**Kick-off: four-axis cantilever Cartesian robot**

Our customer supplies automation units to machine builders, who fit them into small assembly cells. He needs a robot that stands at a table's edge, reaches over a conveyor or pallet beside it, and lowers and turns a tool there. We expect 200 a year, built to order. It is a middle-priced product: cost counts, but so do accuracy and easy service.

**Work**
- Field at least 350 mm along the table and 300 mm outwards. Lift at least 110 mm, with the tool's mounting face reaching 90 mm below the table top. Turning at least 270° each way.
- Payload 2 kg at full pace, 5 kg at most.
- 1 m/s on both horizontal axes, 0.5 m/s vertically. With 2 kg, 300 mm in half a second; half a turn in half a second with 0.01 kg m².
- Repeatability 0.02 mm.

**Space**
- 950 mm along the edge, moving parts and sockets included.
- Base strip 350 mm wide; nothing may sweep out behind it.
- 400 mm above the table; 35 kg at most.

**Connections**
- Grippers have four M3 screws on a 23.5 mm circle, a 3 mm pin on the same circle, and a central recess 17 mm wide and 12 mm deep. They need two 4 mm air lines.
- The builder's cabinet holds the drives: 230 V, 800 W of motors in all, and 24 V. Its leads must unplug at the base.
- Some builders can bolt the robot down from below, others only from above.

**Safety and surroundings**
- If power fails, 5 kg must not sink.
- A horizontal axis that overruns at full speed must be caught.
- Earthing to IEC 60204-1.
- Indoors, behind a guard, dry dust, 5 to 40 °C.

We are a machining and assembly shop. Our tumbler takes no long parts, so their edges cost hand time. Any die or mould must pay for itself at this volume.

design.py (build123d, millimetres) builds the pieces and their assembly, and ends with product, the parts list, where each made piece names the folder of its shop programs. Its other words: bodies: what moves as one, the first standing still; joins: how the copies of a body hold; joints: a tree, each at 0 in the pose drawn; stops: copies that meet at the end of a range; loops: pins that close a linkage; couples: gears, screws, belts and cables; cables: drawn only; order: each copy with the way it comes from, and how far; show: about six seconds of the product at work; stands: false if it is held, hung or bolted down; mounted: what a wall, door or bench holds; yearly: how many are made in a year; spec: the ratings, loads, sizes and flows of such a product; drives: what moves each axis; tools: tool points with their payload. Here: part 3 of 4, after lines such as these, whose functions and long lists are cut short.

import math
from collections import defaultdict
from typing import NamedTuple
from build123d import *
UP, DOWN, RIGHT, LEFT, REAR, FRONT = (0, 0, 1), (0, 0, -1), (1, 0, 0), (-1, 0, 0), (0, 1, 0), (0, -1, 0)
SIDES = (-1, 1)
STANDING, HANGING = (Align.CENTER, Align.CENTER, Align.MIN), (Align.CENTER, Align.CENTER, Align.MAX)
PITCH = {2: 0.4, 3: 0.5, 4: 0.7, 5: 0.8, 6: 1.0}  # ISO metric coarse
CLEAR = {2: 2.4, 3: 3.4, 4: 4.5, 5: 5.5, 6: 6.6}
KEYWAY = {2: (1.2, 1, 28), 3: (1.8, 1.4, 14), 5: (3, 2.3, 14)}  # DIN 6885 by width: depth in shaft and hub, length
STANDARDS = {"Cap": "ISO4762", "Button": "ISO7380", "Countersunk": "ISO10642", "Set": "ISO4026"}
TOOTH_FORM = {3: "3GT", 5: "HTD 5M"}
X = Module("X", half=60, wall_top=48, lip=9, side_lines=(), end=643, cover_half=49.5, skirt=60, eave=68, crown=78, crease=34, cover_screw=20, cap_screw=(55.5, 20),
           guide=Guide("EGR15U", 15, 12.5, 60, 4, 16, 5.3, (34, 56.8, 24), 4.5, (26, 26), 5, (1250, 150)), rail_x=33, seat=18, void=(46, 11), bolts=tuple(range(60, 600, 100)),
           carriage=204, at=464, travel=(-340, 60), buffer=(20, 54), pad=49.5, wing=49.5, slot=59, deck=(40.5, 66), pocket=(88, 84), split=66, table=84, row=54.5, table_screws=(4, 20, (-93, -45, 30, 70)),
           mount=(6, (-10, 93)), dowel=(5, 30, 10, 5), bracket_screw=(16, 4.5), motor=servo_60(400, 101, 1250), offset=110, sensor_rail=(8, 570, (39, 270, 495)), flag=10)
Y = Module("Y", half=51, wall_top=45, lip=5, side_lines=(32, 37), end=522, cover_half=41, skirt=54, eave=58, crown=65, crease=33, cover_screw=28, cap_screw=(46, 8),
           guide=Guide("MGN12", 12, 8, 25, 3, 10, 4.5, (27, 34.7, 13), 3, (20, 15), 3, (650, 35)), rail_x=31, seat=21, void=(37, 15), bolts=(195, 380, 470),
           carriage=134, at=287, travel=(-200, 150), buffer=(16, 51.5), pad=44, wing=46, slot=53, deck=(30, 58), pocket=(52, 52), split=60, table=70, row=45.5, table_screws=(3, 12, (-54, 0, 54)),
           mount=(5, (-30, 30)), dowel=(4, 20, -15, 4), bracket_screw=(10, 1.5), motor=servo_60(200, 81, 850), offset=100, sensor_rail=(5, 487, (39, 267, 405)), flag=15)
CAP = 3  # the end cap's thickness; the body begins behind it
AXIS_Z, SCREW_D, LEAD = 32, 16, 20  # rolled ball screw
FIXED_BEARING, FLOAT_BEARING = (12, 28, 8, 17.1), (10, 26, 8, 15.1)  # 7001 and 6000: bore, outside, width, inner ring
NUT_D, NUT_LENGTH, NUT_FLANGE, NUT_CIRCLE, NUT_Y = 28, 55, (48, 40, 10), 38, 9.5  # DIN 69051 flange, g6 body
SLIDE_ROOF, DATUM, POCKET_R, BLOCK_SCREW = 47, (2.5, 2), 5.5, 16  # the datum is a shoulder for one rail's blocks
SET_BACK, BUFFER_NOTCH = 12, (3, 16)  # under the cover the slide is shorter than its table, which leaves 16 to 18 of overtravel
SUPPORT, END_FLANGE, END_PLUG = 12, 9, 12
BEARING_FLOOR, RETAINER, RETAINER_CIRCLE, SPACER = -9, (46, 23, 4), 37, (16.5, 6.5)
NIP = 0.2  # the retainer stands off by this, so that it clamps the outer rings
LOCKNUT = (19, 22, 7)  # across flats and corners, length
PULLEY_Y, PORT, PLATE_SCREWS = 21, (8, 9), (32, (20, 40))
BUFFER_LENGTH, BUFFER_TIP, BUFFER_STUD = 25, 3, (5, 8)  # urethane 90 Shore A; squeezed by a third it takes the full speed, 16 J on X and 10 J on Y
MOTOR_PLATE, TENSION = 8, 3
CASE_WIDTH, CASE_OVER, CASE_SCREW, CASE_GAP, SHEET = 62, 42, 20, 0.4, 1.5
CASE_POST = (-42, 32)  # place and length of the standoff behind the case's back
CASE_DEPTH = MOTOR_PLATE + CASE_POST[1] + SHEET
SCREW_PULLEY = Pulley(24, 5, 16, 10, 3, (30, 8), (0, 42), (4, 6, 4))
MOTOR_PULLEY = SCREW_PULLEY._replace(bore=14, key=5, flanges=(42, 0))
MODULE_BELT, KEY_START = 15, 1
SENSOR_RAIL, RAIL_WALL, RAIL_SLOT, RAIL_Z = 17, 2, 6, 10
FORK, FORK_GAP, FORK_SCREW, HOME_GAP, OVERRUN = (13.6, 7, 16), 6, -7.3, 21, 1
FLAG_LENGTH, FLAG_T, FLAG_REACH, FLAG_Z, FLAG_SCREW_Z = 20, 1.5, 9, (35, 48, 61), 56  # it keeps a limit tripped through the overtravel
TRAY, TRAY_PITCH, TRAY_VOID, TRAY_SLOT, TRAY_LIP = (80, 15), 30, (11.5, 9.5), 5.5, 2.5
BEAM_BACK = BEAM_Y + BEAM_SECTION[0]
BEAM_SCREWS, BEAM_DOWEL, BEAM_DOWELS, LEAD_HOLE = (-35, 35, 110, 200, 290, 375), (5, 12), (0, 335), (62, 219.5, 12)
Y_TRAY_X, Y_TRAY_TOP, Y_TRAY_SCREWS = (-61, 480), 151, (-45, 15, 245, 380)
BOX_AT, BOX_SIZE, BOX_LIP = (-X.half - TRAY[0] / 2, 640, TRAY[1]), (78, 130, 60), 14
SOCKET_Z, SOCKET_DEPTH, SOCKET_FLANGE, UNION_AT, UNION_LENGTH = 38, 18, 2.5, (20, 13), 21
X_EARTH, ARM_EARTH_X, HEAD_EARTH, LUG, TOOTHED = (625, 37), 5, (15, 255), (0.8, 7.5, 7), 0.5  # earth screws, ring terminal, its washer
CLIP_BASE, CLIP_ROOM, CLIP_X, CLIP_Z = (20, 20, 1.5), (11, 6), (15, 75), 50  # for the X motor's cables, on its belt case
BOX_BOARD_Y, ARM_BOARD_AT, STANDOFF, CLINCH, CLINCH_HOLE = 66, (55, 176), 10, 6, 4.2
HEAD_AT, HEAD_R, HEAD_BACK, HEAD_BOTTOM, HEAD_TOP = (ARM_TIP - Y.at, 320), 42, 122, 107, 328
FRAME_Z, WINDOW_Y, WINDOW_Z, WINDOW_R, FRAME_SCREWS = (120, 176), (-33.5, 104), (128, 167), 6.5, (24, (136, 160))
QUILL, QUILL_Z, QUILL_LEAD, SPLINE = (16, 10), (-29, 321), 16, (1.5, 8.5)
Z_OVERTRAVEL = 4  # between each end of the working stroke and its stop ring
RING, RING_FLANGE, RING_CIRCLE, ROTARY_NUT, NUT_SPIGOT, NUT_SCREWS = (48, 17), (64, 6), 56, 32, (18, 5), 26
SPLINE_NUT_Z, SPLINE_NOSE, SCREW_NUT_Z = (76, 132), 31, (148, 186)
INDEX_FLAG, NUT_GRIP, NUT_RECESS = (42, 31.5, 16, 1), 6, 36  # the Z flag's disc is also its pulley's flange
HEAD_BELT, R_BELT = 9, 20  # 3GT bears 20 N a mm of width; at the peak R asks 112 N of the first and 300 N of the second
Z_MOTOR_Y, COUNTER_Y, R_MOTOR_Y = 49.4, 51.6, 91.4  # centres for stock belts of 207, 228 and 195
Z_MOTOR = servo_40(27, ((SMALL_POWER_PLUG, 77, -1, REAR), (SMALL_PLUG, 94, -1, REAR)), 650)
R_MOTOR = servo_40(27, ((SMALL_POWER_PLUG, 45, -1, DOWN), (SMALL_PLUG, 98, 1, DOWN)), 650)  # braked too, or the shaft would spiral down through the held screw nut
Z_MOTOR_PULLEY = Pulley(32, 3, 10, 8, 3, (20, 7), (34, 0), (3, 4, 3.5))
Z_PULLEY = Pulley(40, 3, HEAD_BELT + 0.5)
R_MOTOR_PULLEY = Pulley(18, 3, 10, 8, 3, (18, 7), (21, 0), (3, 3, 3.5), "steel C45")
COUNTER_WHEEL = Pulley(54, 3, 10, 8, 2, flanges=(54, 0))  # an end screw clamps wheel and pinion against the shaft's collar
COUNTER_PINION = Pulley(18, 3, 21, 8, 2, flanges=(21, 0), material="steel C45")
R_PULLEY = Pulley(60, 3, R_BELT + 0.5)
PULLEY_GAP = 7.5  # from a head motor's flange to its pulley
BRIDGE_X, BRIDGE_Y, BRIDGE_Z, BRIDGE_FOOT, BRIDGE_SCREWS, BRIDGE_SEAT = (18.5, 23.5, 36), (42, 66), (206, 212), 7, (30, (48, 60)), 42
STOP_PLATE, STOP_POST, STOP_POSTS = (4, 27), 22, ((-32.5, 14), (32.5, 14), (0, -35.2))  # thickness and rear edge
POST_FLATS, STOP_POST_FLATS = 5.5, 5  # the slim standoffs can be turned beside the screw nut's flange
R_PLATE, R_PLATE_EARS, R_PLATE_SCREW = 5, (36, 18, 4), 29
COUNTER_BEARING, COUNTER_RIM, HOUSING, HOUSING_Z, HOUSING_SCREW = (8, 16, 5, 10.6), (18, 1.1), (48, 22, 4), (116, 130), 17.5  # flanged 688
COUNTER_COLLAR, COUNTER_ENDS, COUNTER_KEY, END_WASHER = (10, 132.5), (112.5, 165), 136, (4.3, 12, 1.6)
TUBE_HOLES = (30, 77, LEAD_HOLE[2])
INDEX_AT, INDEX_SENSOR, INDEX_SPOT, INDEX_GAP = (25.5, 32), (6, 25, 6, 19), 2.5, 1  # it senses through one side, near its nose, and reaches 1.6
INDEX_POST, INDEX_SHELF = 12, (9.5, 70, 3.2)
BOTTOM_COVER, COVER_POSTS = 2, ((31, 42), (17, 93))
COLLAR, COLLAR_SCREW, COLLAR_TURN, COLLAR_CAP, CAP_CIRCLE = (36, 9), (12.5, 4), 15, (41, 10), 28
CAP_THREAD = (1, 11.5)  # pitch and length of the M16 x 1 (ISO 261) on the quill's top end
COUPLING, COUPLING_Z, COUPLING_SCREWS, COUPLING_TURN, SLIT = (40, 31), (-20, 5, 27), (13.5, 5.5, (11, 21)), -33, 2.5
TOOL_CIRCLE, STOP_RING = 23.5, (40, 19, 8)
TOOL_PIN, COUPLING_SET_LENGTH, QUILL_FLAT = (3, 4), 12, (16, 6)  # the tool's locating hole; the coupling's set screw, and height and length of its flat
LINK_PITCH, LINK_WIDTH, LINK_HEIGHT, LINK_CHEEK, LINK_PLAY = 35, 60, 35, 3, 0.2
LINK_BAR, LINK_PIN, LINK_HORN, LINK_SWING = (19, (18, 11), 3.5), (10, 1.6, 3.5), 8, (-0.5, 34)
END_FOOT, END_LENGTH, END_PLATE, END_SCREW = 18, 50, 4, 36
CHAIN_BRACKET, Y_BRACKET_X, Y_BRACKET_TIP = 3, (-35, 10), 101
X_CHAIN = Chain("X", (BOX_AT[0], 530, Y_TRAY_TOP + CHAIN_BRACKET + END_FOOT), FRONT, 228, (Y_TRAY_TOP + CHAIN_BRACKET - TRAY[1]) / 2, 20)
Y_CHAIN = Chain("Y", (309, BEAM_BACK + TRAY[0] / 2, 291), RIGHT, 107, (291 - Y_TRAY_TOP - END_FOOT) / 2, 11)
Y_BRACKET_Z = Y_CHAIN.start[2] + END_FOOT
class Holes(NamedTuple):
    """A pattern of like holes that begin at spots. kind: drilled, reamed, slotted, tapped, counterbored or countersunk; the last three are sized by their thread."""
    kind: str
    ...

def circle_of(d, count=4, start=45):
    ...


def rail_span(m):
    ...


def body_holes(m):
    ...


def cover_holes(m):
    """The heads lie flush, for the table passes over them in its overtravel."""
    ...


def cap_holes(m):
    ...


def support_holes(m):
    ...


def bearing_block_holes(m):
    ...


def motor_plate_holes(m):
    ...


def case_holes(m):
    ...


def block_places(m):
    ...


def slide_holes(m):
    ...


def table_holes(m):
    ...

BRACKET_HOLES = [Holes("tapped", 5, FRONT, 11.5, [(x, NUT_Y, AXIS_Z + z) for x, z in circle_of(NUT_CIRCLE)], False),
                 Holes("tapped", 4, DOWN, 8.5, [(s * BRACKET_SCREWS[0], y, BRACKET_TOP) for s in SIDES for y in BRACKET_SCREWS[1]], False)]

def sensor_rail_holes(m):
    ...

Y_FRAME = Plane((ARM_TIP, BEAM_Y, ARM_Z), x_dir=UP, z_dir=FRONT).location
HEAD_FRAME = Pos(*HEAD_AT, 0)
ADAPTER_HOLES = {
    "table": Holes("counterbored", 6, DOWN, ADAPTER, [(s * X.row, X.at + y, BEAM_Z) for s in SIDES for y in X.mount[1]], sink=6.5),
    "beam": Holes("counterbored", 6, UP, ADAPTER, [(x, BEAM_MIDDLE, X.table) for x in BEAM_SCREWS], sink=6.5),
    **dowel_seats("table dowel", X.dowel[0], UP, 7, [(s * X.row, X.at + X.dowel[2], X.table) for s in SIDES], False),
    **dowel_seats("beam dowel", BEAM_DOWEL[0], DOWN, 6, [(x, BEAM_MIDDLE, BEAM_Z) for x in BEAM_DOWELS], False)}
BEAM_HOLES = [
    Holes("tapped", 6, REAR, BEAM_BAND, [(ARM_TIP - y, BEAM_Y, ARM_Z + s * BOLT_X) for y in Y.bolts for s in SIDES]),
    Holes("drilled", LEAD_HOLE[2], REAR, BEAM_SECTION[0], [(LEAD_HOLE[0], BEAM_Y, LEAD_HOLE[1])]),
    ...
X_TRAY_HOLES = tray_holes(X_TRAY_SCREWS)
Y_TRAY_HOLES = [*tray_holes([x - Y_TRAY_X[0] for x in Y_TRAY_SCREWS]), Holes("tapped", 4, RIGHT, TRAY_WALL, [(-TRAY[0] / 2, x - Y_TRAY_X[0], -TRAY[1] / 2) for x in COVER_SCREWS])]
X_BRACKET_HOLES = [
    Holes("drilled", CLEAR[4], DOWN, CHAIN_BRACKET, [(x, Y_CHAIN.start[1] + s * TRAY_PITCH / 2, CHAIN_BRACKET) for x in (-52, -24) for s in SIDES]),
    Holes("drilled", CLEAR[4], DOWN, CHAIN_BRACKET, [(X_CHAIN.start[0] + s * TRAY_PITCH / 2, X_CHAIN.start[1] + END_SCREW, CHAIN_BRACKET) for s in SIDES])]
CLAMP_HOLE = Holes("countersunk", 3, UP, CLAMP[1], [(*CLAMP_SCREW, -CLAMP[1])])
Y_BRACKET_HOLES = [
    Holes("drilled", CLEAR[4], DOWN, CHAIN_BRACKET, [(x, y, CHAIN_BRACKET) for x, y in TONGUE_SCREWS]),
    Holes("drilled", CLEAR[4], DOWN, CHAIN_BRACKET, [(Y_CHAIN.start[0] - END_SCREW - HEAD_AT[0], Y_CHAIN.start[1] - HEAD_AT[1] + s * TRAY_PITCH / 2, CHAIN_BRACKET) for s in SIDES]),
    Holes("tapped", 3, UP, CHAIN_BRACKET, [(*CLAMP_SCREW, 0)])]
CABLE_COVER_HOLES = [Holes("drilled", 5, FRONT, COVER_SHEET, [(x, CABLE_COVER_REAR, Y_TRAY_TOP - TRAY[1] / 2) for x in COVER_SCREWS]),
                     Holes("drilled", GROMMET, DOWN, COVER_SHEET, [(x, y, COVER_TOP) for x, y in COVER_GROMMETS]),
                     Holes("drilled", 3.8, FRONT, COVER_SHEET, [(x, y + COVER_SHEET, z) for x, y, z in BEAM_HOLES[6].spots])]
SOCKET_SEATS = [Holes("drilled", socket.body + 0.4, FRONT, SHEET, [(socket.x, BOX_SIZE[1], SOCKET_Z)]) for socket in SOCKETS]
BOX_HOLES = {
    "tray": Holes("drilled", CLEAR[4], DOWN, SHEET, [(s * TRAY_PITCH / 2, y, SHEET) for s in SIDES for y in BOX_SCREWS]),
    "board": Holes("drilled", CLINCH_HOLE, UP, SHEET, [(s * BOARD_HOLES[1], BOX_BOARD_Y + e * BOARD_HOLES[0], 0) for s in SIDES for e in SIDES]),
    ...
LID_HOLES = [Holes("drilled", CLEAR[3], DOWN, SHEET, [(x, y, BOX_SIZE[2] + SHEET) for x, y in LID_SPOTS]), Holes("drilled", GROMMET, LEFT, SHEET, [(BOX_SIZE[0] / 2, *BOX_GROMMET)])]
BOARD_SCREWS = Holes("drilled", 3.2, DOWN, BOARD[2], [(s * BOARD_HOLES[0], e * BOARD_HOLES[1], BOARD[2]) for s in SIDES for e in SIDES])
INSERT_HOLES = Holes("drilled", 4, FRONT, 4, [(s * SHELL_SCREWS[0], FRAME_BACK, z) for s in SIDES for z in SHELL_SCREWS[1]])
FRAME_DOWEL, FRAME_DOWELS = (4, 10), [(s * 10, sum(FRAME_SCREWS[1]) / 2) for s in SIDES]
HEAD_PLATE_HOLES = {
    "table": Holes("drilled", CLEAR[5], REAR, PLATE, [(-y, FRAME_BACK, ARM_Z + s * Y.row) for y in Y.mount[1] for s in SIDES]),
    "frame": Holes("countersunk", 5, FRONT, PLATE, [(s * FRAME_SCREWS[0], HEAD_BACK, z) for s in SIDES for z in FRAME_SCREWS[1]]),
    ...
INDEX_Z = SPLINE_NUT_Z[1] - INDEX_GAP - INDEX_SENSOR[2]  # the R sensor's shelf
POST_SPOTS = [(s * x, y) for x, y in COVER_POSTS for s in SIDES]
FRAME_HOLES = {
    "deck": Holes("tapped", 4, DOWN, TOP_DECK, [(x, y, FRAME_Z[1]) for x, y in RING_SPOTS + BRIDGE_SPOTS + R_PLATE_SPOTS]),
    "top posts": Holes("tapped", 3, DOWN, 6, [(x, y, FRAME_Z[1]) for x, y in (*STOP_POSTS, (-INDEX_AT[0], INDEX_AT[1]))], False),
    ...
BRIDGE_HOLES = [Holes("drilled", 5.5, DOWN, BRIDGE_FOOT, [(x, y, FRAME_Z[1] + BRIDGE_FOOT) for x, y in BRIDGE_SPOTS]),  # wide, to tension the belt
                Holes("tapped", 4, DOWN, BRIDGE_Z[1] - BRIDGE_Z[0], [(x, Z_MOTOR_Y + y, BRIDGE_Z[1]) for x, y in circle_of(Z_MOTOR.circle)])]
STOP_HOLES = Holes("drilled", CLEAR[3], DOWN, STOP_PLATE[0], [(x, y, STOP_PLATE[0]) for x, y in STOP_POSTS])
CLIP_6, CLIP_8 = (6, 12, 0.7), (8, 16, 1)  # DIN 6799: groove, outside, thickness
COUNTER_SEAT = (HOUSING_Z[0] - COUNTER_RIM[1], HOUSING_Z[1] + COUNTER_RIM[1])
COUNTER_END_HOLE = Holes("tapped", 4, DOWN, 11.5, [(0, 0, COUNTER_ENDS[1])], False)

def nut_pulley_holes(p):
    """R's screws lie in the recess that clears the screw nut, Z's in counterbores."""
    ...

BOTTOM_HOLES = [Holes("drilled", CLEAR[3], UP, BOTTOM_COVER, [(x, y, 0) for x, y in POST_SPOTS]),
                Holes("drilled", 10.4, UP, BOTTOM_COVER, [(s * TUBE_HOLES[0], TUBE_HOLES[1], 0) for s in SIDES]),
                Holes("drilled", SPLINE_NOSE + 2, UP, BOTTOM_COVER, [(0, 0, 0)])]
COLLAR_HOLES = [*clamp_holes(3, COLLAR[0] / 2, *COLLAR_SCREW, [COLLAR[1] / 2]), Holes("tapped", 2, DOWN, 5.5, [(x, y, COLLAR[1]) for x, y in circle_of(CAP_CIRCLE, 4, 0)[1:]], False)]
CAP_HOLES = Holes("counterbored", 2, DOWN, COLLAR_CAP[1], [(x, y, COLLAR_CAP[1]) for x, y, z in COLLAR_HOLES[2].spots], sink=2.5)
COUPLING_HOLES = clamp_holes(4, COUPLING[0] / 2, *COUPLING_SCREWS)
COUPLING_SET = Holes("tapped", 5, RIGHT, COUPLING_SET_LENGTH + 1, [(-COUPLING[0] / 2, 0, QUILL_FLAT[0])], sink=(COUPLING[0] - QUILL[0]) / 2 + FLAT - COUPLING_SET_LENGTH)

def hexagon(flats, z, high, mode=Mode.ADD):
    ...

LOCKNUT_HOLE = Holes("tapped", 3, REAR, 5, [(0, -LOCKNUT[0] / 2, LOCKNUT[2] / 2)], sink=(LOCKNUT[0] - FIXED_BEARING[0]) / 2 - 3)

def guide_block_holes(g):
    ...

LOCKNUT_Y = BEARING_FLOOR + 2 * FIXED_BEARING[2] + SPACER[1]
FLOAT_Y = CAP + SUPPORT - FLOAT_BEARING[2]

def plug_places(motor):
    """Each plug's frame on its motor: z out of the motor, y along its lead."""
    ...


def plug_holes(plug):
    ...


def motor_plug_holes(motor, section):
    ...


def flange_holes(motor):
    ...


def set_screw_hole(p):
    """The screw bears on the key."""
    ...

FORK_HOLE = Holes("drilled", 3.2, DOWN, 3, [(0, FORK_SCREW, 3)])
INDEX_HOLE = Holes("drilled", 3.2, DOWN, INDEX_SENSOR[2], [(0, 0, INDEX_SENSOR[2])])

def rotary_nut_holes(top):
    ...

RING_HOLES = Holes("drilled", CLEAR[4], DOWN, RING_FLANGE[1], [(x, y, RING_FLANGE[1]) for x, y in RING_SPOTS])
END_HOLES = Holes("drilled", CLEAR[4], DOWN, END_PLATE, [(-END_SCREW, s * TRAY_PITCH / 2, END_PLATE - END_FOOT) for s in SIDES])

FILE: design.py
def make_union():
    with BuildPart() as part:
        hexagon(13, 0, 3)
        Cylinder(4.5, 6, align=STANDING)
        Cylinder(5, UNION_LENGTH, align=HANGING)
        Cylinder(2, 3 * UNION_LENGTH, mode=Mode.SUBTRACT)
    return part.part


# ================================================================ assembly: every copy's place and body, in the order of building
PLACES, BODIES, PIECES, FASTENERS = defaultdict(list), defaultdict(list), {}, {}
JOINS, JOINTS, STOPS, COUPLES, LOOPS, CABLES, MOTORS = [], [], [], [], [], [], {}
WORLD, BENCH = Location(), Pos(0, 0, -QUILL_Z[0])  # the robot is bolted along a bench's edge, and the quill hangs past it; here all is raised by that much
ALONG, FLIP = Rot(-90, 0, 0), Rot(0, 180, 0)  # z along a module; upside down
ANODISED, BLACK = "anodised aluminium", "#17181a plastic"


def made(name, material, finish=ANODISED, folder=None):
    PIECES[name] = {"folder": folder or name.lower().replace(" ", "_"), "material": material, "finish": finish}
    return name


def bought(name, sold_as, material=None, finish=None, grams=None, holes=(), threads=()):
    tapped = [{"male": False, "d": h.size, "pitch": PITCH[h.size], "from": list(p), "to": list(Vector(p) + Vector(h.into) * h.depth)} for h in holes for p in h.spots]
    given = {"material": material, "finish": finish, "grams": grams, "threads": tapped + list(threads)}
    PIECES[name] = {"bought": sold_as, **{key: value for key, value in given.items() if value}}
    return name


def thread(d, start, stop, male=True, pitch=None):
    return {"male": male, "d": d, "pitch": pitch or PITCH[d], "from": [0, 0, start], "to": [0, 0, stop]}


def fit(piece, body, *places):
    """Gives a piece its copies on a body, and returns their names."""
    names = [f"{piece}-{len(PLACES[piece]) + k + 1}" for k in range(len(places))]
    PLACES[piece] += [BENCH * place for place in places]
    BODIES[body] += names
    return names


def point(frame, *at):
    return [round(v, 3) for v in (BENCH * frame * Pos(*at)).position]


def way(frame, direction):
    return [round(v, 5) for v in (frame * Pos(direction)).position - frame.position]


def step(names, frame=None, side=None, travel=60):
    return {"put": names, **({"from": way(frame, side), "travel": travel} if side else {})}


def screws(head, d, length, body, frame, *patterns, lift=0):
    """Screws in hole patterns, one step a pattern. Those without a lock nut or toothed washer are set with medium thread lock"""
    name = bought(f"{head} screw M{d}x{length}", f"{STANDARDS[head]} M{d}x{length}", finish="blackened steel" if head in ("Cap", "Set") else "stainless steel")
    FASTENERS[name] = (head, d, length)
    return [step(fit(name, body, *[frame * seat for seat in h.seats(lift)]), frame, tuple(-Vector(h.into)), length + 15) for h in patterns]


def dowels(size, body, frame, holes, proud, pressed_in):
    """Pins that stand proud of the mouths of their holes."""
    d, length = size
    name = bought(f"Dowel {d}x{length}", f"ISO2338 {d}x{length}")
    names = fit(name, body, *[frame * seat * Pos(0, 0, proud - length) for seat in holes.seats()])
    JOINS.extend([pin, pressed_in, "press"] for pin in names)
    return step(names, frame, tuple(-Vector(holes.into)), 20)


def bearing(name, sold_as, fixed, turning, place, grams=(None, None)):
    outer = fit(bought(f"{name} outer ring", sold_as, "bearing steel 100Cr6", "steel", grams[0]), fixed, place)
    return outer + fit(bought(f"{name} inner ring", sold_as, "bearing steel 100Cr6", "steel", grams[1]), turning, place)


def hinge(name, on, frame):
    JOINTS.append({"name": name, "type": "hinge", "on": on, "moves": name, "at": point(frame, 0, 0, 0), "axis": way(frame, UP)})


def servo(axis, motor, body, place, rotor_place):
    """A motor's copies, and the steps that fit its plugs."""
    kinds = [(f"{axis} motor", "#dfe0e2 paint", 0.66), (f"{axis} brake", "#3a3c40 paint", 0.2), (f"{axis} encoder", BLACK, 0.04)]
    if not motor.lengths[1]:
        kinds[0] = (*kinds[0][:2], 0.76)
    names = [n for k, (name, finish, share) in enumerate(kinds) if motor.lengths[k]
             for n in fit(bought(name, motor.name, "steel" if k < 2 else "PBT-GF30", finish, round(share * motor.grams), motor_plug_holes(motor, k)), body, place)]
    names += fit(bought(f"{axis} rotor", motor.name, "steel", "steel", motor.grams - sum(PIECES[n[:-2]]["grams"] for n in names)), f"{axis} rotor", rotor_place)
    hinge(f"{axis} rotor", body, rotor_place)
    MOTORS[axis] = place
    plugs = []
    for (plug, *_), at in zip(motor.plugs, plug_places(motor)):
        plugs += [step(fit(bought(plug.name, f"keyed servo {plug.name.lower()}", "PBT-GF30", BLACK), body, place * at), place * at, UP, 8), *screws("Cap", 2, 8, body, place * at, plug_holes(plug))]
    return names, plugs


def key(d, wide, body, place):
    deep, _, long = KEYWAY[wide]
    return step(fit(bought(f"Key {wide}", f"parallel key DIN 6885 A {wide} x {wide} x {long}", "steel C45", "steel"), body, place * Pos(0, deep - d / 2, 0)), place, FRONT, 10)


def pulley(name, p, body, place, side=None, travel=35):
    sold_as, holes = f"timing pulley {TOOTH_FORM[p.pitch]}, {p.teeth} teeth, one flange, bore {p.bore} with keyway", [set_screw_hole(p)] if p.screw else []
    names = fit(bought(name, sold_as, p.material, "blackened steel" if "steel" in p.material else ANODISED, holes=holes), body, place)
    return [step(names, place, side, travel), *[s for h in holes for s in screws("Set", *p.screw[:2], body, place, h)]]


def belt(name, first, second, centres, wide, body, place, side, travel):
    """An endless belt, slid over its first pulley from the side that has no flange; the second pulley then goes into the loop, and the slots draw it tight."""
    d1, d2 = (p.teeth * p.pitch / math.pi for p in (first, second))
    length = round((2 * centres + math.pi * (d1 + d2) / 2 + (d1 - d2) ** 2 / (4 * centres)) / first.pitch) * first.pitch
    return step(fit(bought(name, f"timing belt {TOOTH_FORM[first.pitch]}, {length} x {wide}", "rubber CR", "black rubber"), body, place), place, side, travel)


def buffer_contacts(m):
    """The carriage's places at which it touches a buffer, 8 to 10 past the ends of its working stroke."""
    reach = m.carriage / 2 - SET_BACK - BUFFER_NOTCH[1] + BUFFER_LENGTH
    return CAP + SUPPORT + reach - m.at, m.end - END_PLUG - reach - m.at


def sensor_places(m):
    """Limit, home, limit."""
    near, far = (m.at + m.flag + t + s * (FLAG_LENGTH / 2 + OVERRUN) for t, s in zip(m.travel, SIDES))  # each limit is slid to trip just past the working stroke; the drive then brakes in 15
    return near, far - HOME_GAP, far

def module(m, frame, fixed, moving):
    """The steps that build a module, and those that close it; Y is closed once it is bolted to the beam."""
    n, g, turning = m.name, m.guide, f"{m.name} screw"
    car, axis, face = frame * Pos(0, m.at, 0), frame * Pos(0, 0, AXIS_Z) * ALONG, m.end + END_FLANGE
    holes, block, slid = body_holes(m), bearing_block_holes(m), slide_holes(m)
    on_axis = lambda y, x=0: axis * Pos(x, 0, y)
    buffer = bought(f"{n} bumper", f"urethane buffer {m.buffer[0]} x {BUFFER_LENGTH}, 90 Shore A, with M{BUFFER_STUD[0]} stud", "TPU", "#c9892b plastic", threads=[thread(BUFFER_STUD[0], 0, -BUFFER_STUD[1])])
    bumper = lambda h: step(fit(buffer, fixed, frame * h.seats()[0]), frame, tuple(-Vector(h.into)), 15)

    pair = [bearing("Fixed bearing", "sealed angular-contact ball bearing 7001-2RS", fixed, turning, on_axis(m.end + BEARING_FLOOR + k * FIXED_BEARING[2]), (15, 7)) for k in range(2)]
    housing = [step(fit(made(f"{n} bearing block", "aluminium 6061-T6"), fixed, frame)), *[step(b, frame, REAR, 30) for b in pair],
               step(fit(made("Retainer", "free-cutting steel 11SMnPb30", "blackened steel"), fixed, on_axis(face + NIP)), frame, REAR, 15),
               *screws("Cap", 3, 10, fixed, frame, block["retainer"], lift=RETAINER[2] + NIP), bumper(block["buffer"])]
    sold_as = f"rolled ball screw 16 x {LEAD} C7, {m.end + 40} long"
    screw = fit(bought(f"{n} ball screw", sold_as, "steel C45", "steel", threads=[thread(12, m.end + LOCKNUT_Y - 1.5, m.end + PULLEY_Y, pitch=1)]), turning, axis)
    nut = fit(bought(f"{n} ball nut", sold_as, "steel C45", "steel"), moving, on_axis(m.at + NUT_Y))
    floating = bearing("Floating bearing", "BEARING 6000", fixed, turning, on_axis(FLOAT_Y))
    drive = [step(screw + nut), step(fit(made("Nut bracket", "aluminium 6061-T6"), moving, car), frame, FRONT, m.at + 20),
             *screws("Cap", 5, 20, moving, car, BRACKET_HOLES[0], lift=NUT_FLANGE[2]),
             {"group": f"{n} bearings", "steps": housing}, step([f"@{n} bearings"], frame, REAR, 70),
             step(fit(made("Spacer", "free-cutting steel 11SMnPb30", "blackened steel"), turning, on_axis(m.end + LOCKNUT_Y - SPACER[1])), frame, REAR, 45),
             step(fit(bought("Locknut", "bearing locknut RN12, M12x1, with brass pad", "steel C45", "blackened steel", holes=[LOCKNUT_HOLE], threads=[thread(12, LOCKNUT[2], 0, False, 1)]),
                      turning, on_axis(m.end + LOCKNUT_Y)), frame, REAR, 40), *screws("Set", 3, 3, turning, on_axis(m.end + LOCKNUT_Y), LOCKNUT_HOLE), step(floating, frame, FRONT, 20),
             step(fit(bought("Clip 8", "DIN6799 8"), turning, on_axis(FLOAT_Y - CLIP_8[2])), frame, LEFT, 20),
             step(fit(made(f"{n} support block", "aluminium 6061-T6"), fixed, frame), frame, FRONT, 25), bumper(support_holes(m)[0])]
    JOINS.append([floating[1], screw[0], "press"])

    rails = [frame * Pos(s * m.rail_x, 0, m.seat) for s in SIDES]
    blocks = fit(bought(f"{n} guide block", f"linear guide block for {g.name}", "steel", "steel", g.grams[1], [guide_block_holes(g)]), moving, *[car * Pos(x, y, m.seat) for x, y in block_places(m)])
    length = rail_span(m)[1] - rail_span(m)[0]
    build = [step(fit(made(f"{n} body", "aluminium 6063-T6"), fixed, frame)),
             step(fit(bought(f"{n} rail", f"linear guide rail {g.name}, {length:.0f} long", "steel", "steel", round(g.grams[0] * length / 1000)), fixed, *rails), frame, UP),
             *screws("Cap", g.screw, g.screw_length, fixed, frame, holes["rails"], lift=g.height - g.sink),
             step(blocks[0::2], frame, REAR, m.end - m.at + m.carriage), step(blocks[1::2], frame, REAR, m.end - m.at),
             {"group": f"{n} drive", "steps": drive}, step([f"@{n} drive"], frame, UP, 80),
             *screws("Cap", 5, 16, fixed, frame, block["ports"]), *screws("Countersunk", 5, 16, fixed, frame, holes["blocks"]),
             step(fit(made(f"{n} slide", "aluminium 6061-T6"), moving, car), frame, UP), *screws("Cap", g.screw, BLOCK_SCREW, moving, car, slid["blocks"]),
             *screws("Cap", 4, m.bracket_screw[0], moving, car, slid["bracket"]),  # last, with the carriage at the fixed bearing: the nut finds its own line
             step(fit(made(f"{n} motor plate", "aluminium 6061-T6"), fixed, frame), frame, REAR), *screws("Cap", 4, 16, fixed, frame, motor_plate_holes(m)[0])]

    shaft = on_axis(face, m.offset)
    case = shaft * Rot(0, 0, -90 * (m is X))
    motor, plugs = servo(n, m.motor, fixed, case, shaft)
    seats = [shaft * Pos(x, y, MOTOR_PLATE) for x, y in circle_of(m.motor.circle)]
    build += [step(motor, frame, FRONT, 45), *screws("Cap", 5, 25, fixed, shaft, flange_holes(m.motor)), step(fit(bought("Washer M5", "small washer DIN 433 5.3 x 9", "steel", "zinc steel"), fixed, *seats), frame, REAR, 20),
              step(fit(bought("Lock nut M5", "ISO7040 M5"), fixed, *[seat * Pos(0, 0, 1) for seat in seats]), frame, REAR, 20), *plugs,
              key(SCREW_PULLEY.bore, SCREW_PULLEY.key, turning, on_axis(m.end + PULLEY_Y + KEY_START)), key(MOTOR_PULLEY.bore, MOTOR_PULLEY.key, f"{n} rotor", shaft * Pos(0, 0, m.motor.key[1])),
              *pulley("Motor pulley", MOTOR_PULLEY, f"{n} rotor", on_axis(m.end + PULLEY_Y, m.offset), UP),
              belt(f"{n} belt", SCREW_PULLEY, MOTOR_PULLEY, m.offset, MODULE_BELT, fixed, on_axis(m.end + PULLEY_Y + SCREW_PULLEY.start + 0.5), UP, 35),
              *pulley("Screw pulley", SCREW_PULLEY, turning, on_axis(m.end + PULLEY_Y), UP),
              posts(CASE_POST[1], fixed, [frame * motor_plate_holes(m)[1].seats()[0]]), step(fit(made(f"{n} belt case", "aluminium 5052-H32"), fixed, frame), frame, REAR), *screws("Button", 3, 6, fixed, frame, *case_holes(m))]

    channel = frame * Pos(m.half + SENSOR_RAIL / 2, 0, RAIL_Z + SENSOR_RAIL / 2)
    forks = [channel * Pos(0, y, SENSOR_RAIL / 2) for y in sensor_places(m)]
    nuts = fit(bought("Slot nut M3", "slot nut M3, 12 x 7", "steel", "zinc steel", threads=[thread(3, 0, -3, False)]), fixed, *[f * Pos(0, FORK_SCREW, -RAIL_WALL) for f in forks])
    build += [step(fit(made(f"{n} sensor rail", "aluminium 6063-T6"), fixed, channel), frame, UP), *screws("Button", 3, 6, fixed, channel, sensor_rail_holes(m)[1]),
              *[step([slot_nut], frame, FRONT, y + 10) for slot_nut, y in zip(nuts[::-1], sensor_places(m)[::-1])],
              step(fit(bought("Fork sensor", "slotted optical sensor 24 V NPN, with plug", "PBT-GF30", "#d8d8d4 plastic", 4), fixed, *forks), frame, UP, 10),
              *[s for f in forks for s in screws("Button", 3, 8, fixed, f, FORK_HOLE)],
              step(fit(made("Flag", "stainless steel 304", "stainless steel"), moving, car * Pos(m.half, m.flag, 0)), frame, RIGHT, 12), *screws("Button", 3, 6, moving, car, slid["flag"], lift=FLAG_T),
              step(fit(made(f"{n} end cap", "aluminium 5052-H32"), fixed, frame), frame, FRONT, 20), *screws("Countersunk", 3, 10, fixed, frame, cap_holes(m))]

    top = table_holes(m)
    close = [step(fit(made(f"{n} cover", "aluminium 6063-T6"), fixed, frame), frame, UP), *screws("Countersunk", 3, 8, fixed, frame, *cover_holes(m)),
             dowels(m.dowel[:2], moving, car, slid["dowels"], m.table - m.split + m.dowel[3], f"{n} slide-1"),  # they pin slide, table and what the table carries
             step(fit(made(f"{n} table", "aluminium 6063-T6"), moving, car), frame, UP), *screws("Cap", *m.table_screws[:2], moving, car, top["slide"])]

    sign = 1 if m is X else -1
    ends = [sign * at for at in buffer_contacts(m)]  # the range runs from buffer to buffer; the robot works within the module's travel
    JOINTS.append({"name": n, "type": "slide", "on": fixed, "moves": moving, "at": point(car, 0, 0, m.seat + g.height), "axis": way(frame, (0, sign, 0)), "range": sorted(ends)})
    STOPS.extend({"joint": n, "at": at, "between": [f"{n} slide-1", f"{buffer}-{k}"]} for at, k in zip(ends, (2, 1)))
    hinge(turning, fixed, on_axis(m.end))
    k = 1 if m is X else 2
    COUPLES.extend([{"follows": turning, "drive": n, "ratio": 360 / LEAD * (-1 if m is X else 1), "between": [screw[0], nut[0]], "unit": True},
                    {"follows": f"{n} rotor", "drive": turning, "between": [f"Motor pulley-{k}", f"Screw pulley-{k}"], "belt": f"{n} belt-1"}])
    return [{"group": f"{n} module", "steps": build}], close


def pins(chain, shift=0.0):
    """The chain's pins from its moving end, as (toward the loop, up), when that end has moved by shift toward the loop."""
    def walk(start, centre):
        def on_path(t):
            turn = min(max((t - centre) / chain.radius, 0), math.pi)
            return min(t, centre) + chain.radius * math.sin(turn) - max(t - centre - math.pi * chain.radius, 0), chain.radius * (math.cos(turn) - 1)
        run = [start]
        for _ in range(chain.links):
            t = run[-1] + LINK_PITCH
            for _ in range(5):
                t += LINK_PITCH - math.dist(on_path(t), on_path(run[-1]))
            run.append(t)
        return [on_path(t) for t in run]
    anchor, centre = walk(0, chain.straight)[-1][0], chain.straight + shift / 2
    for _ in range(4):
        centre += (anchor - walk(shift, centre)[-1][0]) / 2
    return walk(shift, centre)


def headings(chain, shift=0.0):
    at = pins(chain, shift)
    return [math.degrees(math.atan2(abs(a[1] - b[1]), b[0] - a[0])) for a, b in zip(at, at[1:])] + [180]


def chain_frames(chain):
    """A frame at each link's first pin, and one at the fixed end."""
    frame = Plane(chain.start, x_dir=chain.way, z_dir=UP).location
    return [frame * Pos(s, 0, z) * Rot(0, angle, 0) for (s, z), angle in zip(pins(chain), headings(chain))]


def chain_angles(chain, shift):
    """The value of each of its hinges."""
    now, drawn = headings(chain, shift), headings(chain)
    return {f"{chain.name} link {k + 1}": round(now[k] - now[k + 1] - drawn[k] + drawn[k + 1], 3) for k in range(chain.links)}


def cable_chain(chain, fixed, moving, foot_up):
    """The frames of its fixed and its moving end, and the steps that snap its links on: each one's side plates are sprung open over the pins of the last."""
    frames, angles, sold_as = chain_frames(chain), headings(chain), "cable chain 28 x 48, pitch 35"
    piece = lambda name, grams: bought(name, sold_as, "PA6-GF30", "#2f3135 plastic", grams)
    links = [f"{chain.name} link {k + 1}" for k in range(chain.links)]
    ends = frames[-1] * FLIP, Plane(chain.start, x_dir=chain.way, z_dir=DOWN if foot_up else UP).location
    steps = [step(fit(piece("Chain fixed end", 20), fixed, ends[0]), WORLD, UP, 20), *screws("Button", 4, 10, fixed, ends[0], END_HOLES)]
    for k in reversed(range(chain.links)):
        steps.append({"put": fit(piece("Chain link", 24), links[k], frames[k]), "in_place": "opened"})
        bend = angles[k + 1] - angles[k]
        JOINTS.append({"name": links[k], "type": "hinge", "on": (links + [fixed])[k + 1], "moves": links[k], "at": point(frames[k + 1], 0, 0, 0), "axis": way(frames[k], REAR),
                       "range": [round(bend - swing, 2) for swing in LINK_SWING[::-1]], "limp": True})
    LOOPS.append({"between": [moving, links[0]], "at": point(frames[0], 0, 0, 0), "axis": way(frames[0], REAR)})
    return *ends, [*steps, {"put": fit(piece("Chain moving end", 20), moving, ends[1]), "in_place": "opened"}]


def slot_nuts(body, frame, holes, side, travel):
    """M4 nuts slid from one end into a tray's slots, under a hole pattern; the farthest pair first."""
    name = bought("Slot nut M4", "slot nut M4, 10 x 12", "steel", "zinc steel", threads=[thread(4, 0, -4, False)])
    spots = sorted(((frame * Pos(x, y, z - holes.depth - TRAY_LIP)).position for x, y, z in holes.spots), key=Vector(side).dot)
    return [step(fit(name, body, *[Pos(p) * Rot(0, 0, 90 * side[0]) for p in spots[k:k + 2]]), WORLD, side, travel) for k in range(0, len(spots), 2)]


def bolted(body, frame, holes):
    """Screws and nuts through a chain's moving end and its bracket."""
    nuts = [frame * seat * Pos(0, 0, -END_PLATE - CHAIN_BRACKET) * FLIP for seat in holes.seats()]
    return [*screws("Button", 4, 12, body, frame, holes), step(fit(bought("Lock nut M4", "ISO10511 M4"), body, *nuts), WORLD, DOWN, 45)]


def tie(body, frame, end):
    names = fit(bought("Cable tie", "cable tie 3.6 x 150", "PA6", BLACK), body, frame)
    JOINS.append([names[0], end, "tie"])
    return {"put": names, "in_place": "tied"}


def earth_stack(body, seat, turns):
    """A toothed washer, which bites through the anodising, and ring terminals on it: their names, and a frame at each barrel's mouth."""
    lugs = [seat * Pos(0, 0, TOOTHED + k * LUG[0]) * Rot(0, 0, turn) for k, turn in enumerate(turns)]
    names = fit(bought("Toothed washer", "toothed lock washer DIN 6798 A 4.3", "spring steel", "zinc steel"), body, seat)
    return names + fit(bought("Ring terminal", "angled crimp ring terminal M4, 1.5 mm2", "copper", "nickel"), body, *lugs), [lug * Pos(LUG[1], 0, LUG[2]) for lug in lugs]


def earth_screw(body, seat, turns, length):
    names, barrels = earth_stack(body, seat, turns)
    hole = Holes("tapped", 4, DOWN, length, [(0, 0, TOOTHED + len(turns) * LUG[0])])
    return [*[step([name], seat, UP, 10) for name in names], *screws("Cap", 4, length, body, seat, hole)], barrels


def grommet(name, sold_as, body, place, wall):
    names = fit(bought(name, sold_as, "rubber NBR", "black rubber"), body, place)
    JOINS.append([names[0], wall, "snap"])
    return step(names, place, UP, 12)


def unions(body, places):
    """Push-in bulkhead unions for 4 mm tube, each with its nut behind the wall."""
    name = bought("Air union", "push-in bulkhead union for 4 mm tube, M10x1", "brass", "nickel", threads=[thread(10, 0, -UNION_LENGTH, pitch=1)])
    return [step(fit(name, body, *[p for p, wall in places]), places[0][0], UP, 25),
            step(fit(bought("Union nut", "ISO4035 M10x1"), body, *[p * Pos(0, 0, -wall - 5) * Rot(0, 0, 30) for p, wall in places]), places[0][0], DOWN, UNION_LENGTH)]


def posts(length, body, places, flats=POST_FLATS):
    name = bought(f"Standoff {length}", f"hexagon standoff M3 x {length}, {flats:g} across flats, male-female", "brass", "nickel", threads=[thread(3, 0, -5), thread(3, length, length - 7, False)])
    return step(fit(name, body, *places), places[0], UP, 15)


def board(body, place, length):
    return [step(fit(made("Sensor board", "FR4", "#1d6b35 plastic"), body, place), place, UP, 20), *screws("Button", 3, length, body, place, BOARD_SCREWS)]


BODIES["base"] = []
X_BUILD, X_CLOSE = module(X, WORLD, "base", "arm")
Y_BUILD, Y_CLOSE = module(Y, Y_FRAME, "arm", "head")
ORDER = [*X_BUILD, step(["@X module"]), *X_CLOSE]

# the arm
JOINS.append(["Lead bush-1", "Beam-1", "snap"])
ORDER += [{"group": "beam", "steps": [
              step(fit(made("Beam", "aluminium 6063-T6"), "arm", WORLD)), dowels(BEAM_DOWEL, "arm", WORLD, BEAM_HOLES[3], 5, "Beam-1"),
              step(fit(bought("Lead bush", "snap-in cable bush 12 x 35", "PA6", BLACK), "arm", BEAM_HOLES[1].seats()[0]), WORLD, FRONT, 40),
              step(fit(made("Adapter", "aluminium 6061-T6"), "arm", WORLD), WORLD, DOWN, 20), *screws("Cap", 6, 16, "arm", WORLD, ADAPTER_HOLES["beam"])]},
          step(["@beam"], WORLD, UP), *screws("Cap", 6, 16, "arm", WORLD, ADAPTER_HOLES["table"]),
          *Y_BUILD, step(["@Y module"], WORLD, FRONT, 100), *screws("Cap", 6, 16, "arm", Y_FRAME, body_holes(Y)["bolts"]), *Y_CLOSE]

# the head
at_head = lambda z, y=0, x=0: HEAD_FRAME * Pos(x, y, z)
TOWARD_REAR = Rot(0, 0, 90)
SPLINE_UNIT, SCREW_UNIT = "rotary ball spline nut 16 with support bearing", f"ball screw-spline shaft 16 x {QUILL_LEAD}, 350 long, with rotary ball screw nut and its support bearing"
R_RING, Z_RING, COUNTER = at_head(FRAME_Z[0]) * FLIP, at_head(FRAME_Z[1]), at_head(0, COUNTER_Y)
COUNTER_BEARINGS = [bearing("Counter bearing", "flanged ball bearing F688ZZ", "head", "countershaft", p, (3.2, 1.3)) for p in (COUNTER * Pos(0, 0, COUNTER_SEAT[0]), COUNTER * Pos(0, 0, COUNTER_SEAT[1]) * FLIP)]
JOINS += [[name, "Countershaft-1", "glue"] for name in (*(b[1] for b in COUNTER_BEARINGS), "Counter pinion-1")]  # with bearing retainer
INDEX = bought("Index sensor", "side-sensing inductive sensor 6 x 6, 1.6 mm, 24 V NPN", "PBT-GF30", "#d9a520 plastic", 3)
R_INDEX, Z_INDEX = at_head(INDEX_Z, INDEX_AT[1], INDEX_AT[0]), at_head(FRAME_Z[1] + INDEX_POST, INDEX_AT[1], -INDEX_AT[0])  # R's looks up at its flag, Z's down
R_SEAT, Z_SEAT = (at_head(span[1] + INDEX_FLAG[3]) for span in (SPLINE_NUT_Z, SCREW_NUT_Z))
SIDEWAYS = [[0, 0, NUT_SPIGOT[1] + 1], [80, 0, 0]]  # in through the frame's window, and down over the nut's spigot
R_STAND, Z_STAND = at_head(FRAME_Z[1] + R_PLATE, R_MOTOR_Y) * FLIP, at_head(BRIDGE_Z[1], Z_MOTOR_Y) * FLIP
Z_SHAFT = Z_STAND * Rot(0, 0, 180)
R_NAMES, R_PLUGS = servo("R", R_MOTOR, "head", R_STAND, R_STAND)
Z_NAMES, Z_PLUGS = servo("Z", Z_MOTOR, "head", Z_STAND, Z_SHAFT)
WASHER = bought("Washer M4", "ISO7089 M4")
BRIDGE_SEATS = BRIDGE_HOLES[0].seats()
DECK_BUSHES = fit(bought("Deck bush", "snap-in cable bush 12 x 11", "PA6", BLACK), "head", *[at_head(FRAME_Z[1], TUBE_HOLES[1], s * TUBE_HOLES[0]) for s in SIDES])
JOINS += [[bush, "Head frame-1", "snap"] for bush in DECK_BUSHES]
HEAD_EARTHING, HEAD_LUGS = earth_screw("head", at_head(HEAD_EARTH[1], HEAD_BACK, HEAD_EARTH[0]) * ALONG, [-90], 8)
on_counter = lambda z: COUNTER * Pos(0, 0, z) * TOWARD_REAR
WHEEL_Z = COUNTER_COLLAR[1] + COUNTER_PINION.length
WHEEL_TOP = WHEEL_Z + COUNTER_WHEEL.length
COUNTERSHAFT = [
    step(fit(made("Counter housing", "aluminium 6061-T6"), "head", COUNTER * Pos(0, 0, HOUSING_Z[0]))), step(COUNTER_BEARINGS[0], WORLD, DOWN, 15), step(COUNTER_BEARINGS[1], WORLD, UP, 15),
    step(fit(made("Countershaft", "steel C45", "steel"), "countershaft", on_counter(0)), WORLD, UP, 30), key(COUNTER_BEARING[0], COUNTER_PINION.key, "countershaft", on_counter(COUNTER_KEY)),
    step(fit(bought("Clip 6", "DIN6799 6"), "countershaft", on_counter(COUNTER_SEAT[0] - CLIP_6[2])), WORLD, FRONT, 15),
    *pulley("Counter pinion", COUNTER_PINION, "countershaft", on_counter(COUNTER_COLLAR[1]), UP)]
STOP_AT = at_head(FRAME_Z[1] + STOP_POST)
ORDER += [
    {"group": "head", "steps": [
        step(fit(made("Head frame", "aluminium 6061-T6"), "head", HEAD_FRAME)), dowels(FRAME_DOWEL, "head", HEAD_FRAME, FRAME_HOLES["dowels"], 4, "Head frame-1"),
        step(fit(made("Head plate", "aluminium 6061-T6"), "head", HEAD_FRAME), WORLD, REAR, 20), *screws("Countersunk", 5, 16, "head", HEAD_FRAME, HEAD_PLATE_HOLES["frame"]), *HEAD_EARTHING,
        step(fit(INDEX, "head", R_INDEX), WORLD, RIGHT, 20), *screws("Button", 3, 10, "head", R_INDEX, INDEX_HOLE),
        step(fit(bought("Spline nut ring", SPLINE_UNIT, "bearing steel 100Cr6", "steel", 150), "head", R_RING)
             + fit(bought("Spline nut", SPLINE_UNIT, "stainless steel 420", "stainless steel", 180, [rotary_nut_holes(SPLINE_NUT_Z[1])]), "spline nut", HEAD_FRAME), WORLD, DOWN, 30),
        *screws("Button", 4, 12, "head", R_RING, RING_HOLES), {"put": fit(made("Index flag", "steel DC01", "zinc steel"), "spline nut", at_head(SPLINE_NUT_Z[1])), "path": SIDEWAYS},
        {"group": "R pulley", "steps": [step(fit(made("R nut pulley", "aluminium 6061-T6"), "spline nut", R_SEAT)),
                                        belt("R second belt", R_PULLEY, COUNTER_PINION, COUNTER_Y, R_BELT, "head", at_head(COUNTER_COLLAR[1] + COUNTER_PINION.start) * TOWARD_REAR, UP, 25)]},
        {"put": ["@R pulley"], "path": SIDEWAYS}, *screws("Cap", 3, 12, "spline nut", R_SEAT, nut_pulley_holes(R_PULLEY)),
        {"group": "countershaft", "steps": COUNTERSHAFT}, step(["@countershaft"], WORLD, DOWN),
        {"group": "wheel", "steps": [*pulley("Counter wheel", COUNTER_WHEEL, "countershaft", on_counter(WHEEL_Z)),
                                     belt("R first belt", COUNTER_WHEEL, R_MOTOR_PULLEY, R_MOTOR_Y - COUNTER_Y, HEAD_BELT, "head", on_counter(WHEEL_Z + COUNTER_WHEEL.start + 0.5), UP, 15)]},
        {**step(["@wheel"], WORLD, RIGHT, 80), "aside": {name: [0, 0, -COUNTER_WHEEL.length] for s in COUNTERSHAFT for name in s["put"]}},  # the countershaft is pushed home through it
        *screws("Button", 4, 10, "head", HEAD_FRAME, FRAME_HOLES["floor"]._replace(spots=FRAME_HOLES["floor"].spots[-2:]), lift=HOUSING[2]),
        step(fit(bought("End washer", "thick washer DIN 7349 4.3", "steel", "zinc steel"), "countershaft", on_counter(WHEEL_TOP)), WORLD, UP, 20),
        *screws("Cap", 4, 12, "countershaft", COUNTER, COUNTER_END_HOLE, lift=WHEEL_TOP + END_WASHER[2] - COUNTER_ENDS[1]), step(DECK_BUSHES, WORLD, UP, 15),
        {"group": "R motor", "steps": [
            step(fit(made("R motor plate", "mild steel S235", "zinc steel"), "head", at_head(FRAME_Z[1], R_MOTOR_Y))), step(R_NAMES, WORLD, UP, 35), *screws("Cap", 4, 8, "head", R_STAND, flange_holes(R_MOTOR)),
            key(R_MOTOR.shaft[0], R_MOTOR.key[0], "R rotor", R_STAND * Pos(0, 0, R_MOTOR.key[1])), *pulley("R motor pulley", R_MOTOR_PULLEY, "R rotor", R_STAND * Pos(0, 0, PULLEY_GAP), UP)]},
        step(["@R motor"], WORLD, UP, 160), *screws("Button", 4, 12, "head", HEAD_FRAME, FRAME_HOLES["deck"]._replace(spots=FRAME_HOLES["deck"].spots[-2:]), lift=R_PLATE), *R_PLUGS,
        step(fit(bought("Screw nut ring", SCREW_UNIT, "bearing steel 100Cr6", "steel", 150), "head", Z_RING)
             + fit(bought("Screw nut", SCREW_UNIT, "bearing steel 100Cr6", "steel", 150, [rotary_nut_holes(SCREW_NUT_Z[1])]), "screw nut", HEAD_FRAME)
             + fit(bought("Quill", SCREW_UNIT, "stainless steel 420", "stainless steel", threads=[thread(QUILL[0], QUILL_Z[1] - CAP_THREAD[1], QUILL_Z[1], pitch=CAP_THREAD[0])]), "quill", HEAD_FRAME), WORLD, UP, 220),
        *screws("Button", 4, 12, "head", Z_RING, RING_HOLES), step(fit("Index flag", "screw nut", at_head(SCREW_NUT_Z[1]) * Rot(0, 0, 180)), WORLD, UP, 140),
        step(fit(made("Z nut pulley", "aluminium 6061-T6"), "screw nut", Z_SEAT), WORLD, UP, 140), *screws("Cap", 3, 12, "screw nut", Z_SEAT, nut_pulley_holes(Z_PULLEY)),
        belt("Z belt", Z_PULLEY, Z_MOTOR_PULLEY, Z_MOTOR_Y, HEAD_BELT, "head", Z_SEAT * Pos(0, 0, 0.25) * TOWARD_REAR, UP, 140),
        posts(INDEX_POST, "head", [Z_INDEX * Pos(0, 0, -INDEX_POST)]), step(fit(INDEX, "head", Z_INDEX * Pos(0, 0, INDEX_SENSOR[2]) * FLIP), WORLD, LEFT, 20), *screws("Button", 3, 12, "head", Z_INDEX, INDEX_HOLE),
        {"group": "Z motor", "steps": [
            step(fit(made("Z bridge", "aluminium 6061-T6"), "head", HEAD_FRAME)), step(Z_NAMES, WORLD, UP, 35), *screws("Cap", 4, 10, "head", Z_STAND, flange_holes(Z_MOTOR)),
            key(Z_MOTOR.shaft[0], Z_MOTOR.key[0], "Z rotor", Z_SHAFT * Pos(0, 0, Z_MOTOR.key[1])), *pulley("Z motor pulley", Z_MOTOR_PULLEY, "Z rotor", Z_SHAFT * Pos(0, 0, PULLEY_GAP), UP)]},
        step(["@Z motor"], WORLD, UP, 160), step(fit(WASHER, "head", *[HEAD_FRAME * s for s in BRIDGE_SEATS]), WORLD, UP, 10), *screws("Cap", 4, 16, "head", HEAD_FRAME, BRIDGE_HOLES[0], lift=0.8), *Z_PLUGS,
        posts(STOP_POST, "head", [at_head(FRAME_Z[1], y, x) for x, y in STOP_POSTS], STOP_POST_FLATS), step(fit(made("Stop plate", "structural steel S355", "blackened steel"), "head", STOP_AT), WORLD, UP, 130),
        *screws("Button", 3, 10, "head", STOP_AT, STOP_HOLES), step(fit(made("Black stop ring", "rubber NBR", "black rubber", "stop_ring"), "head", STOP_AT * Pos(0, 0, STOP_PLATE[0])), WORLD, UP, 130)]},
    step(["@head"], WORLD, FRONT)]  # it is built and run on the bench, and mounted as one unit
for s in SIDES:
    pair = HEAD_PLATE_HOLES["table"]._replace(spots=[p for p in HEAD_PLATE_HOLES["table"].spots if s * p[0] > 0])
    ORDER.append({"put": screws("Cap", 5, 16, "head", HEAD_FRAME, pair)[0]["put"], "path": [[0, -20, 0], [30 * s, 0, 0]]})

BOTTOM = at_head(FRAME_Z[0] - STANDOFF - BOTTOM_COVER)
COLLAR_Z = QUILL_Z[1] - COLLAR_CAP[1] - COLLAR[1]
COLLAR_AT, COUPLING_AT = at_head(COLLAR_Z) * Rot(0, 0, COLLAR_TURN), HEAD_FRAME * Rot(0, 0, COUPLING_TURN)
INSERTS = fit(bought("Insert M3", "INSERT M3x3"), "head", *[HEAD_FRAME * s for s in INSERT_HOLES.seats()])
JOINS += [[insert, "Head shell-1", "press"] for insert in INSERTS]  # knurled and pressed in hot
JOINS += [["Black stop ring-1", "Stop plate-1", "glue"], ["White stop ring-1", "Tool coupling-1", "glue"], ["Top collar-1", "Quill-1", "clamp"], ["Tool coupling-1", "Quill-1", "clamp"]]
ORDER += [
    posts(STANDOFF, "head", [at_head(FRAME_Z[0], y, x) * FLIP for x, y in POST_SPOTS]),
    {"group": "bottom cover", "steps": [step(fit(made("Bottom cover", "aluminium 5052-H32"), "head", BOTTOM)), *unions("head", [(BOTTOM * s, BOTTOM_COVER) for s in BOTTOM_HOLES[1].seats()])]},
    step(["@bottom cover"], WORLD, DOWN, 160), *screws("Button", 3, 8, "head", BOTTOM, BOTTOM_HOLES[0]),
    step(fit(made("Top collar", "stainless steel 303", "stainless steel"), "quill", COLLAR_AT), WORLD, UP, 30),
    step(fit(made("Collar cap", "aluminium 6061-T6"), "quill", COLLAR_AT * Pos(0, 0, COLLAR[1])), WORLD, UP, 20), *screws("Cap", 2, 12, "quill", COLLAR_AT * Pos(0, 0, COLLAR[1]), CAP_HOLES),
    *screws("Cap", 3, 12, "quill", COLLAR_AT, COLLAR_HOLES[0]),  # last, with the cap flush with the quill's end and the collar drawn up to it
    {"group": "coupling", "steps": [step(fit(made("Tool coupling", "aluminium 6061-T6", "#a9abad paint"), "quill", COUPLING_AT)),
                                    step(fit(made("White stop ring", "rubber NBR", "#eeeeea plastic", "stop_ring"), "quill", at_head(COUPLING_Z[2])), WORLD, UP, 10)]},
    step(["@coupling"], WORLD, DOWN, 75), *screws("Set", COUPLING_SET.size, COUPLING_SET_LENGTH, "quill", COUPLING_AT, COUPLING_SET), *screws("Cap", 4, 16, "quill", COUPLING_AT, COUPLING_HOLES[0])]

Z_STOPS = (FRAME_Z[1] + STOP_POST + STOP_PLATE[0] + STOP_RING[2] - COLLAR_Z, SPLINE_NUT_Z[0] - COUPLING_Z[2] - STOP_RING[2])
Z_TRAVEL = (Z_STOPS[0] + Z_OVERTRAVEL, Z_STOPS[1] - Z_OVERTRAVEL)  # the working stroke; the range runs from ring to ring
STOPS += [{"joint": "Z", "at": Z_STOPS[0], "between": ["Top collar-1", "Black stop ring-1"]}, {"joint": "Z", "at": Z_STOPS[1], "between": ["White stop ring-1", "Spline nut-1"]}]
SHAFT = point(HEAD_FRAME, 0, 0, FRAME_Z[0])

JOINTS += [{"name": "R", "type": "hinge", "on": "head", "moves": "spline nut", "at": SHAFT, "axis": UP, "range": [-360, 360]},
           {"name": "Z", "type": "slide", "on": "spline nut", "moves": "quill", "at": SHAFT, "axis": UP, "range": list(Z_STOPS)}]
hinge("screw nut", "head", Z_RING)
hinge("countershaft", "head", COUNTER * Pos(0, 0, FRAME_Z[0]))
COUPLES += [{"follows": "screw nut", "drive": "Z", "ratio": -360 / QUILL_LEAD, "between": ["Screw nut-1", "Quill-1"], "unit": True},
            {"follows": "Z rotor", "drive": "screw nut", "between": ["Z motor pulley-1", "Z nut pulley-1"], "belt": "Z belt-1"},
            {"follows": "countershaft", "drive": "R", "between": ["Counter pinion-1", "R nut pulley-1"], "belt": "R second belt-1"},
            {"follows": "R rotor", "drive": "countershaft", "between": ["R motor pulley-1", "Counter wheel-1"], "belt": "R first belt-1"}]

# trays, chains and wiring box
X_TRAY_AT, Y_TRAY_AT, BOX = Pos(BOX_AT[0], 0, TRAY[1]), Pos(Y_TRAY_X[0], Y_CHAIN.start[1], Y_TRAY_TOP) * Rot(0, 0, -90), Pos(BOX_AT)
X_ANCHOR, X_TOW, X_LINKS = cable_chain(X_CHAIN, "base", "arm", False)
Y_ANCHOR, Y_TOW, Y_LINKS = cable_chain(Y_CHAIN, "arm", "head", True)
X_BRACKET_AT, Y_BRACKET_AT = Pos(0, 0, Y_TRAY_TOP), at_head(Y_BRACKET_Z)
BOX_BOARD = BOX * Pos(0, BOX_BOARD_Y, CLINCH) * TOWARD_REAR
ARM_BOARD = Pos(ARM_BOARD_AT[0], BEAM_BACK + STANDOFF, ARM_BOARD_AT[1]) * ALONG
CLINCHED = fit(bought("Clinch standoff", f"STANDOFF M3x{CLINCH}"), "base", *[BOX * Pos(p) for p in BOX_HOLES["board"].spots])
CLINCH_NUTS = [fit(bought("Clinch nut", "CLINCH M3"), "base", *[BOX * seat * FLIP for seat in BOX_HOLES[name].seats(-SHEET)]) for name in ("socket screws", "lid")]
JOINS += [[name, "Wiring box-1", "press"] for name in CLINCHED + sum(CLINCH_NUTS, [])]  # self-clinching: the sheet flows into their knurls and grooves
SOCKET_AT, EARTH = [BOX * h.seats()[0] for h in SOCKET_SEATS], BOX * Plane((0, BOX_SIZE[1] - SHEET, UNION_AT[1]), x_dir=RIGHT, z_dir=FRONT).location
BOX_STACK, BOX_LUGS = earth_stack("base", EARTH, (90, 0, 180))
BOX_STACK += fit(bought("Lock nut M4", "ISO10511 M4"), "base", EARTH * Pos(0, 0, TOOTHED + 3 * LUG[0]))
X_EARTHING, X_LUGS = earth_screw("base", Plane((-X.half, *X_EARTH), x_dir=FRONT, z_dir=LEFT).location, [0], 6)
ARM_EARTH = Holes("drilled", CLEAR[4], DOWN, 0, [(ARM_EARTH_X, Y_CHAIN.start[1] - TRAY_PITCH / 2, Y_TRAY_TOP)])
ARM_EARTHING, ARM_LUGS = earth_screw("arm", Pos(ARM_EARTH.spots[0]), (180, 0), 8)
CASE_BACK = X.end + END_FLANGE + CASE_DEPTH
CLIPS = fit(bought("Cable clip", "self-adhesive cable clip 11 x 6", "PA6", BLACK), "base", *[Pos(x, CASE_BACK, CLIP_Z) * ALONG for x in CLIP_X])
JOINS += [[clip, "X belt case-1", "glue"] for clip in CLIPS]
ORDER += [
    step(fit(made("X tray", "aluminium 6063-T6"), "base", X_TRAY_AT), WORLD, LEFT), *slot_nuts("base", X_ANCHOR, END_HOLES, REAR, 200), *slot_nuts("base", BOX, BOX_HOLES["tray"], REAR, 130),
    *screws("Countersunk", 4, 12, "base", X_TRAY_AT, X_TRAY_HOLES[1]), *X_EARTHING,
    step(fit(made("Y tray", "aluminium 6063-T6"), "arm", Y_TRAY_AT), WORLD, REAR), *slot_nuts("arm", Y_ANCHOR, END_HOLES, RIGHT, 220), *screws("Countersunk", 4, 12, "arm", Y_TRAY_AT, Y_TRAY_HOLES[1]),
    *slot_nuts("arm", WORLD, ARM_EARTH, LEFT, 80), *slot_nuts("arm", X_BRACKET_AT, X_BRACKET_HOLES[0], LEFT, 50), *ARM_EARTHING,
    step(fit(made("X chain bracket", "aluminium 5052-H32"), "arm", X_BRACKET_AT), WORLD, UP, 20), *screws("Button", 4, 10, "arm", X_BRACKET_AT, X_BRACKET_HOLES[0]),
    {"group": "wiring box", "steps": [
        step(fit(made("Wiring box", "aluminium 5052-H32"), "base", BOX)), step(CLINCHED, WORLD, DOWN, 12), step(CLINCH_NUTS[0], WORLD, FRONT, 20), step(CLINCH_NUTS[1], WORLD, DOWN, 10),
        *unions("base", [(BOX * s, SHEET) for s in BOX_HOLES["unions"].seats()]),
        step(fit(bought("Power socket", "circular panel socket, shell 18, 23 size-16 crimp pins for 0.5 to 1.5 mm2, five leading, 500 V 13 A, keyed", "zinc", "nickel", 50), "base", SOCKET_AT[0]), WORLD, REAR, 30),
        step(fit(bought("Signal socket", "circular panel socket, shell 14, 37 crimp pins, 50 V 3 A, keyed", "zinc", "nickel", 35), "base", SOCKET_AT[1]), WORLD, REAR, 30),
        *screws("Button", 3, 6, "base", BOX, BOX_HOLES["socket screws"], lift=SOCKET_FLANGE), *screws("Cap", 4, 10, "base", BOX, BOX_HOLES["earth"]),
        *[{"put": [name], "path": [[0, -30, 0], [0, 0, BOX_SIZE[2]]]} for name in BOX_STACK],
        grommet("Slot grommet", "rubber grommet 56 x 18", "base", BOX * Pos(0, 0, END_FOOT) * Rot(90, 0, 0), "Wiring box-1")]},
    step(["@wiring box"], WORLD, UP, 30), *screws("Button", 4, 8, "base", BOX, BOX_HOLES["tray"]), *board("base", BOX_BOARD, 6),
    *X_LINKS, *bolted("arm", X_TOW, END_HOLES),
    *Y_LINKS, step(fit(made("Y chain bracket", "stainless steel 304", "#8f9194 paint"), "head", Y_BRACKET_AT), WORLD, UP, 20),
    *screws("Button", 4, 12, "head", Y_BRACKET_AT, Y_BRACKET_HOLES[0]), *bolted("head", Y_BRACKET_AT, Y_BRACKET_HOLES[1]),
    step(fit(made("Cable clamp", "PA12", BLACK), "head", Y_BRACKET_AT), WORLD, DOWN, 20), *screws("Countersunk", 3, 12, "head", Y_BRACKET_AT, CLAMP_HOLE), step(CLIPS, WORLD, REAR, 10),
    posts(STANDOFF, "arm", BEAM_HOLES[5].seats()), *board("arm", ARM_BOARD, 6),
    tie("base", X_ANCHOR, "Chain fixed end-1"), tie("arm", X_TOW, "Chain moving end-1"), tie("arm", Y_ANCHOR, "Chain fixed end-2"), tie("head", Y_TOW, "Chain moving end-2"),
    {"group": "cable cover", "steps": [step(fit(made("Cable cover", "aluminium 5052-H32"), "arm", WORLD)), *[grommet("Cover grommet", "rubber grommet 24 for a 2 mm wall", "arm", seat, "Cable cover-1") for seat in CABLE_COVER_HOLES[1].seats()]]},
    step(["@cable cover"], WORLD, REAR, 100), *screws("Button", 4, 8, "arm", WORLD, CABLE_COVER_HOLES[0]), *screws("Button", 3, 6, "arm", WORLD, CABLE_COVER_HOLES[2]),
    {"group": "lid", "steps": [step(fit(made("Box lid", "aluminium 5052-H32"), "base", BOX)), grommet("Grommet", "rubber grommet 24", "base", BOX * LID_HOLES[1].seats()[0], "Box lid-1")]},
    step(["@lid"], WORLD, UP, 70), *screws("Button", 3, 5, "base", BOX, LID_HOLES[0]),
    {"group": "shell", "steps": [step(fit(made("Head shell", "ABS V0", "#d4d5d6 paint"), "head", HEAD_FRAME)), step(INSERTS, WORLD, REAR, 15)]},
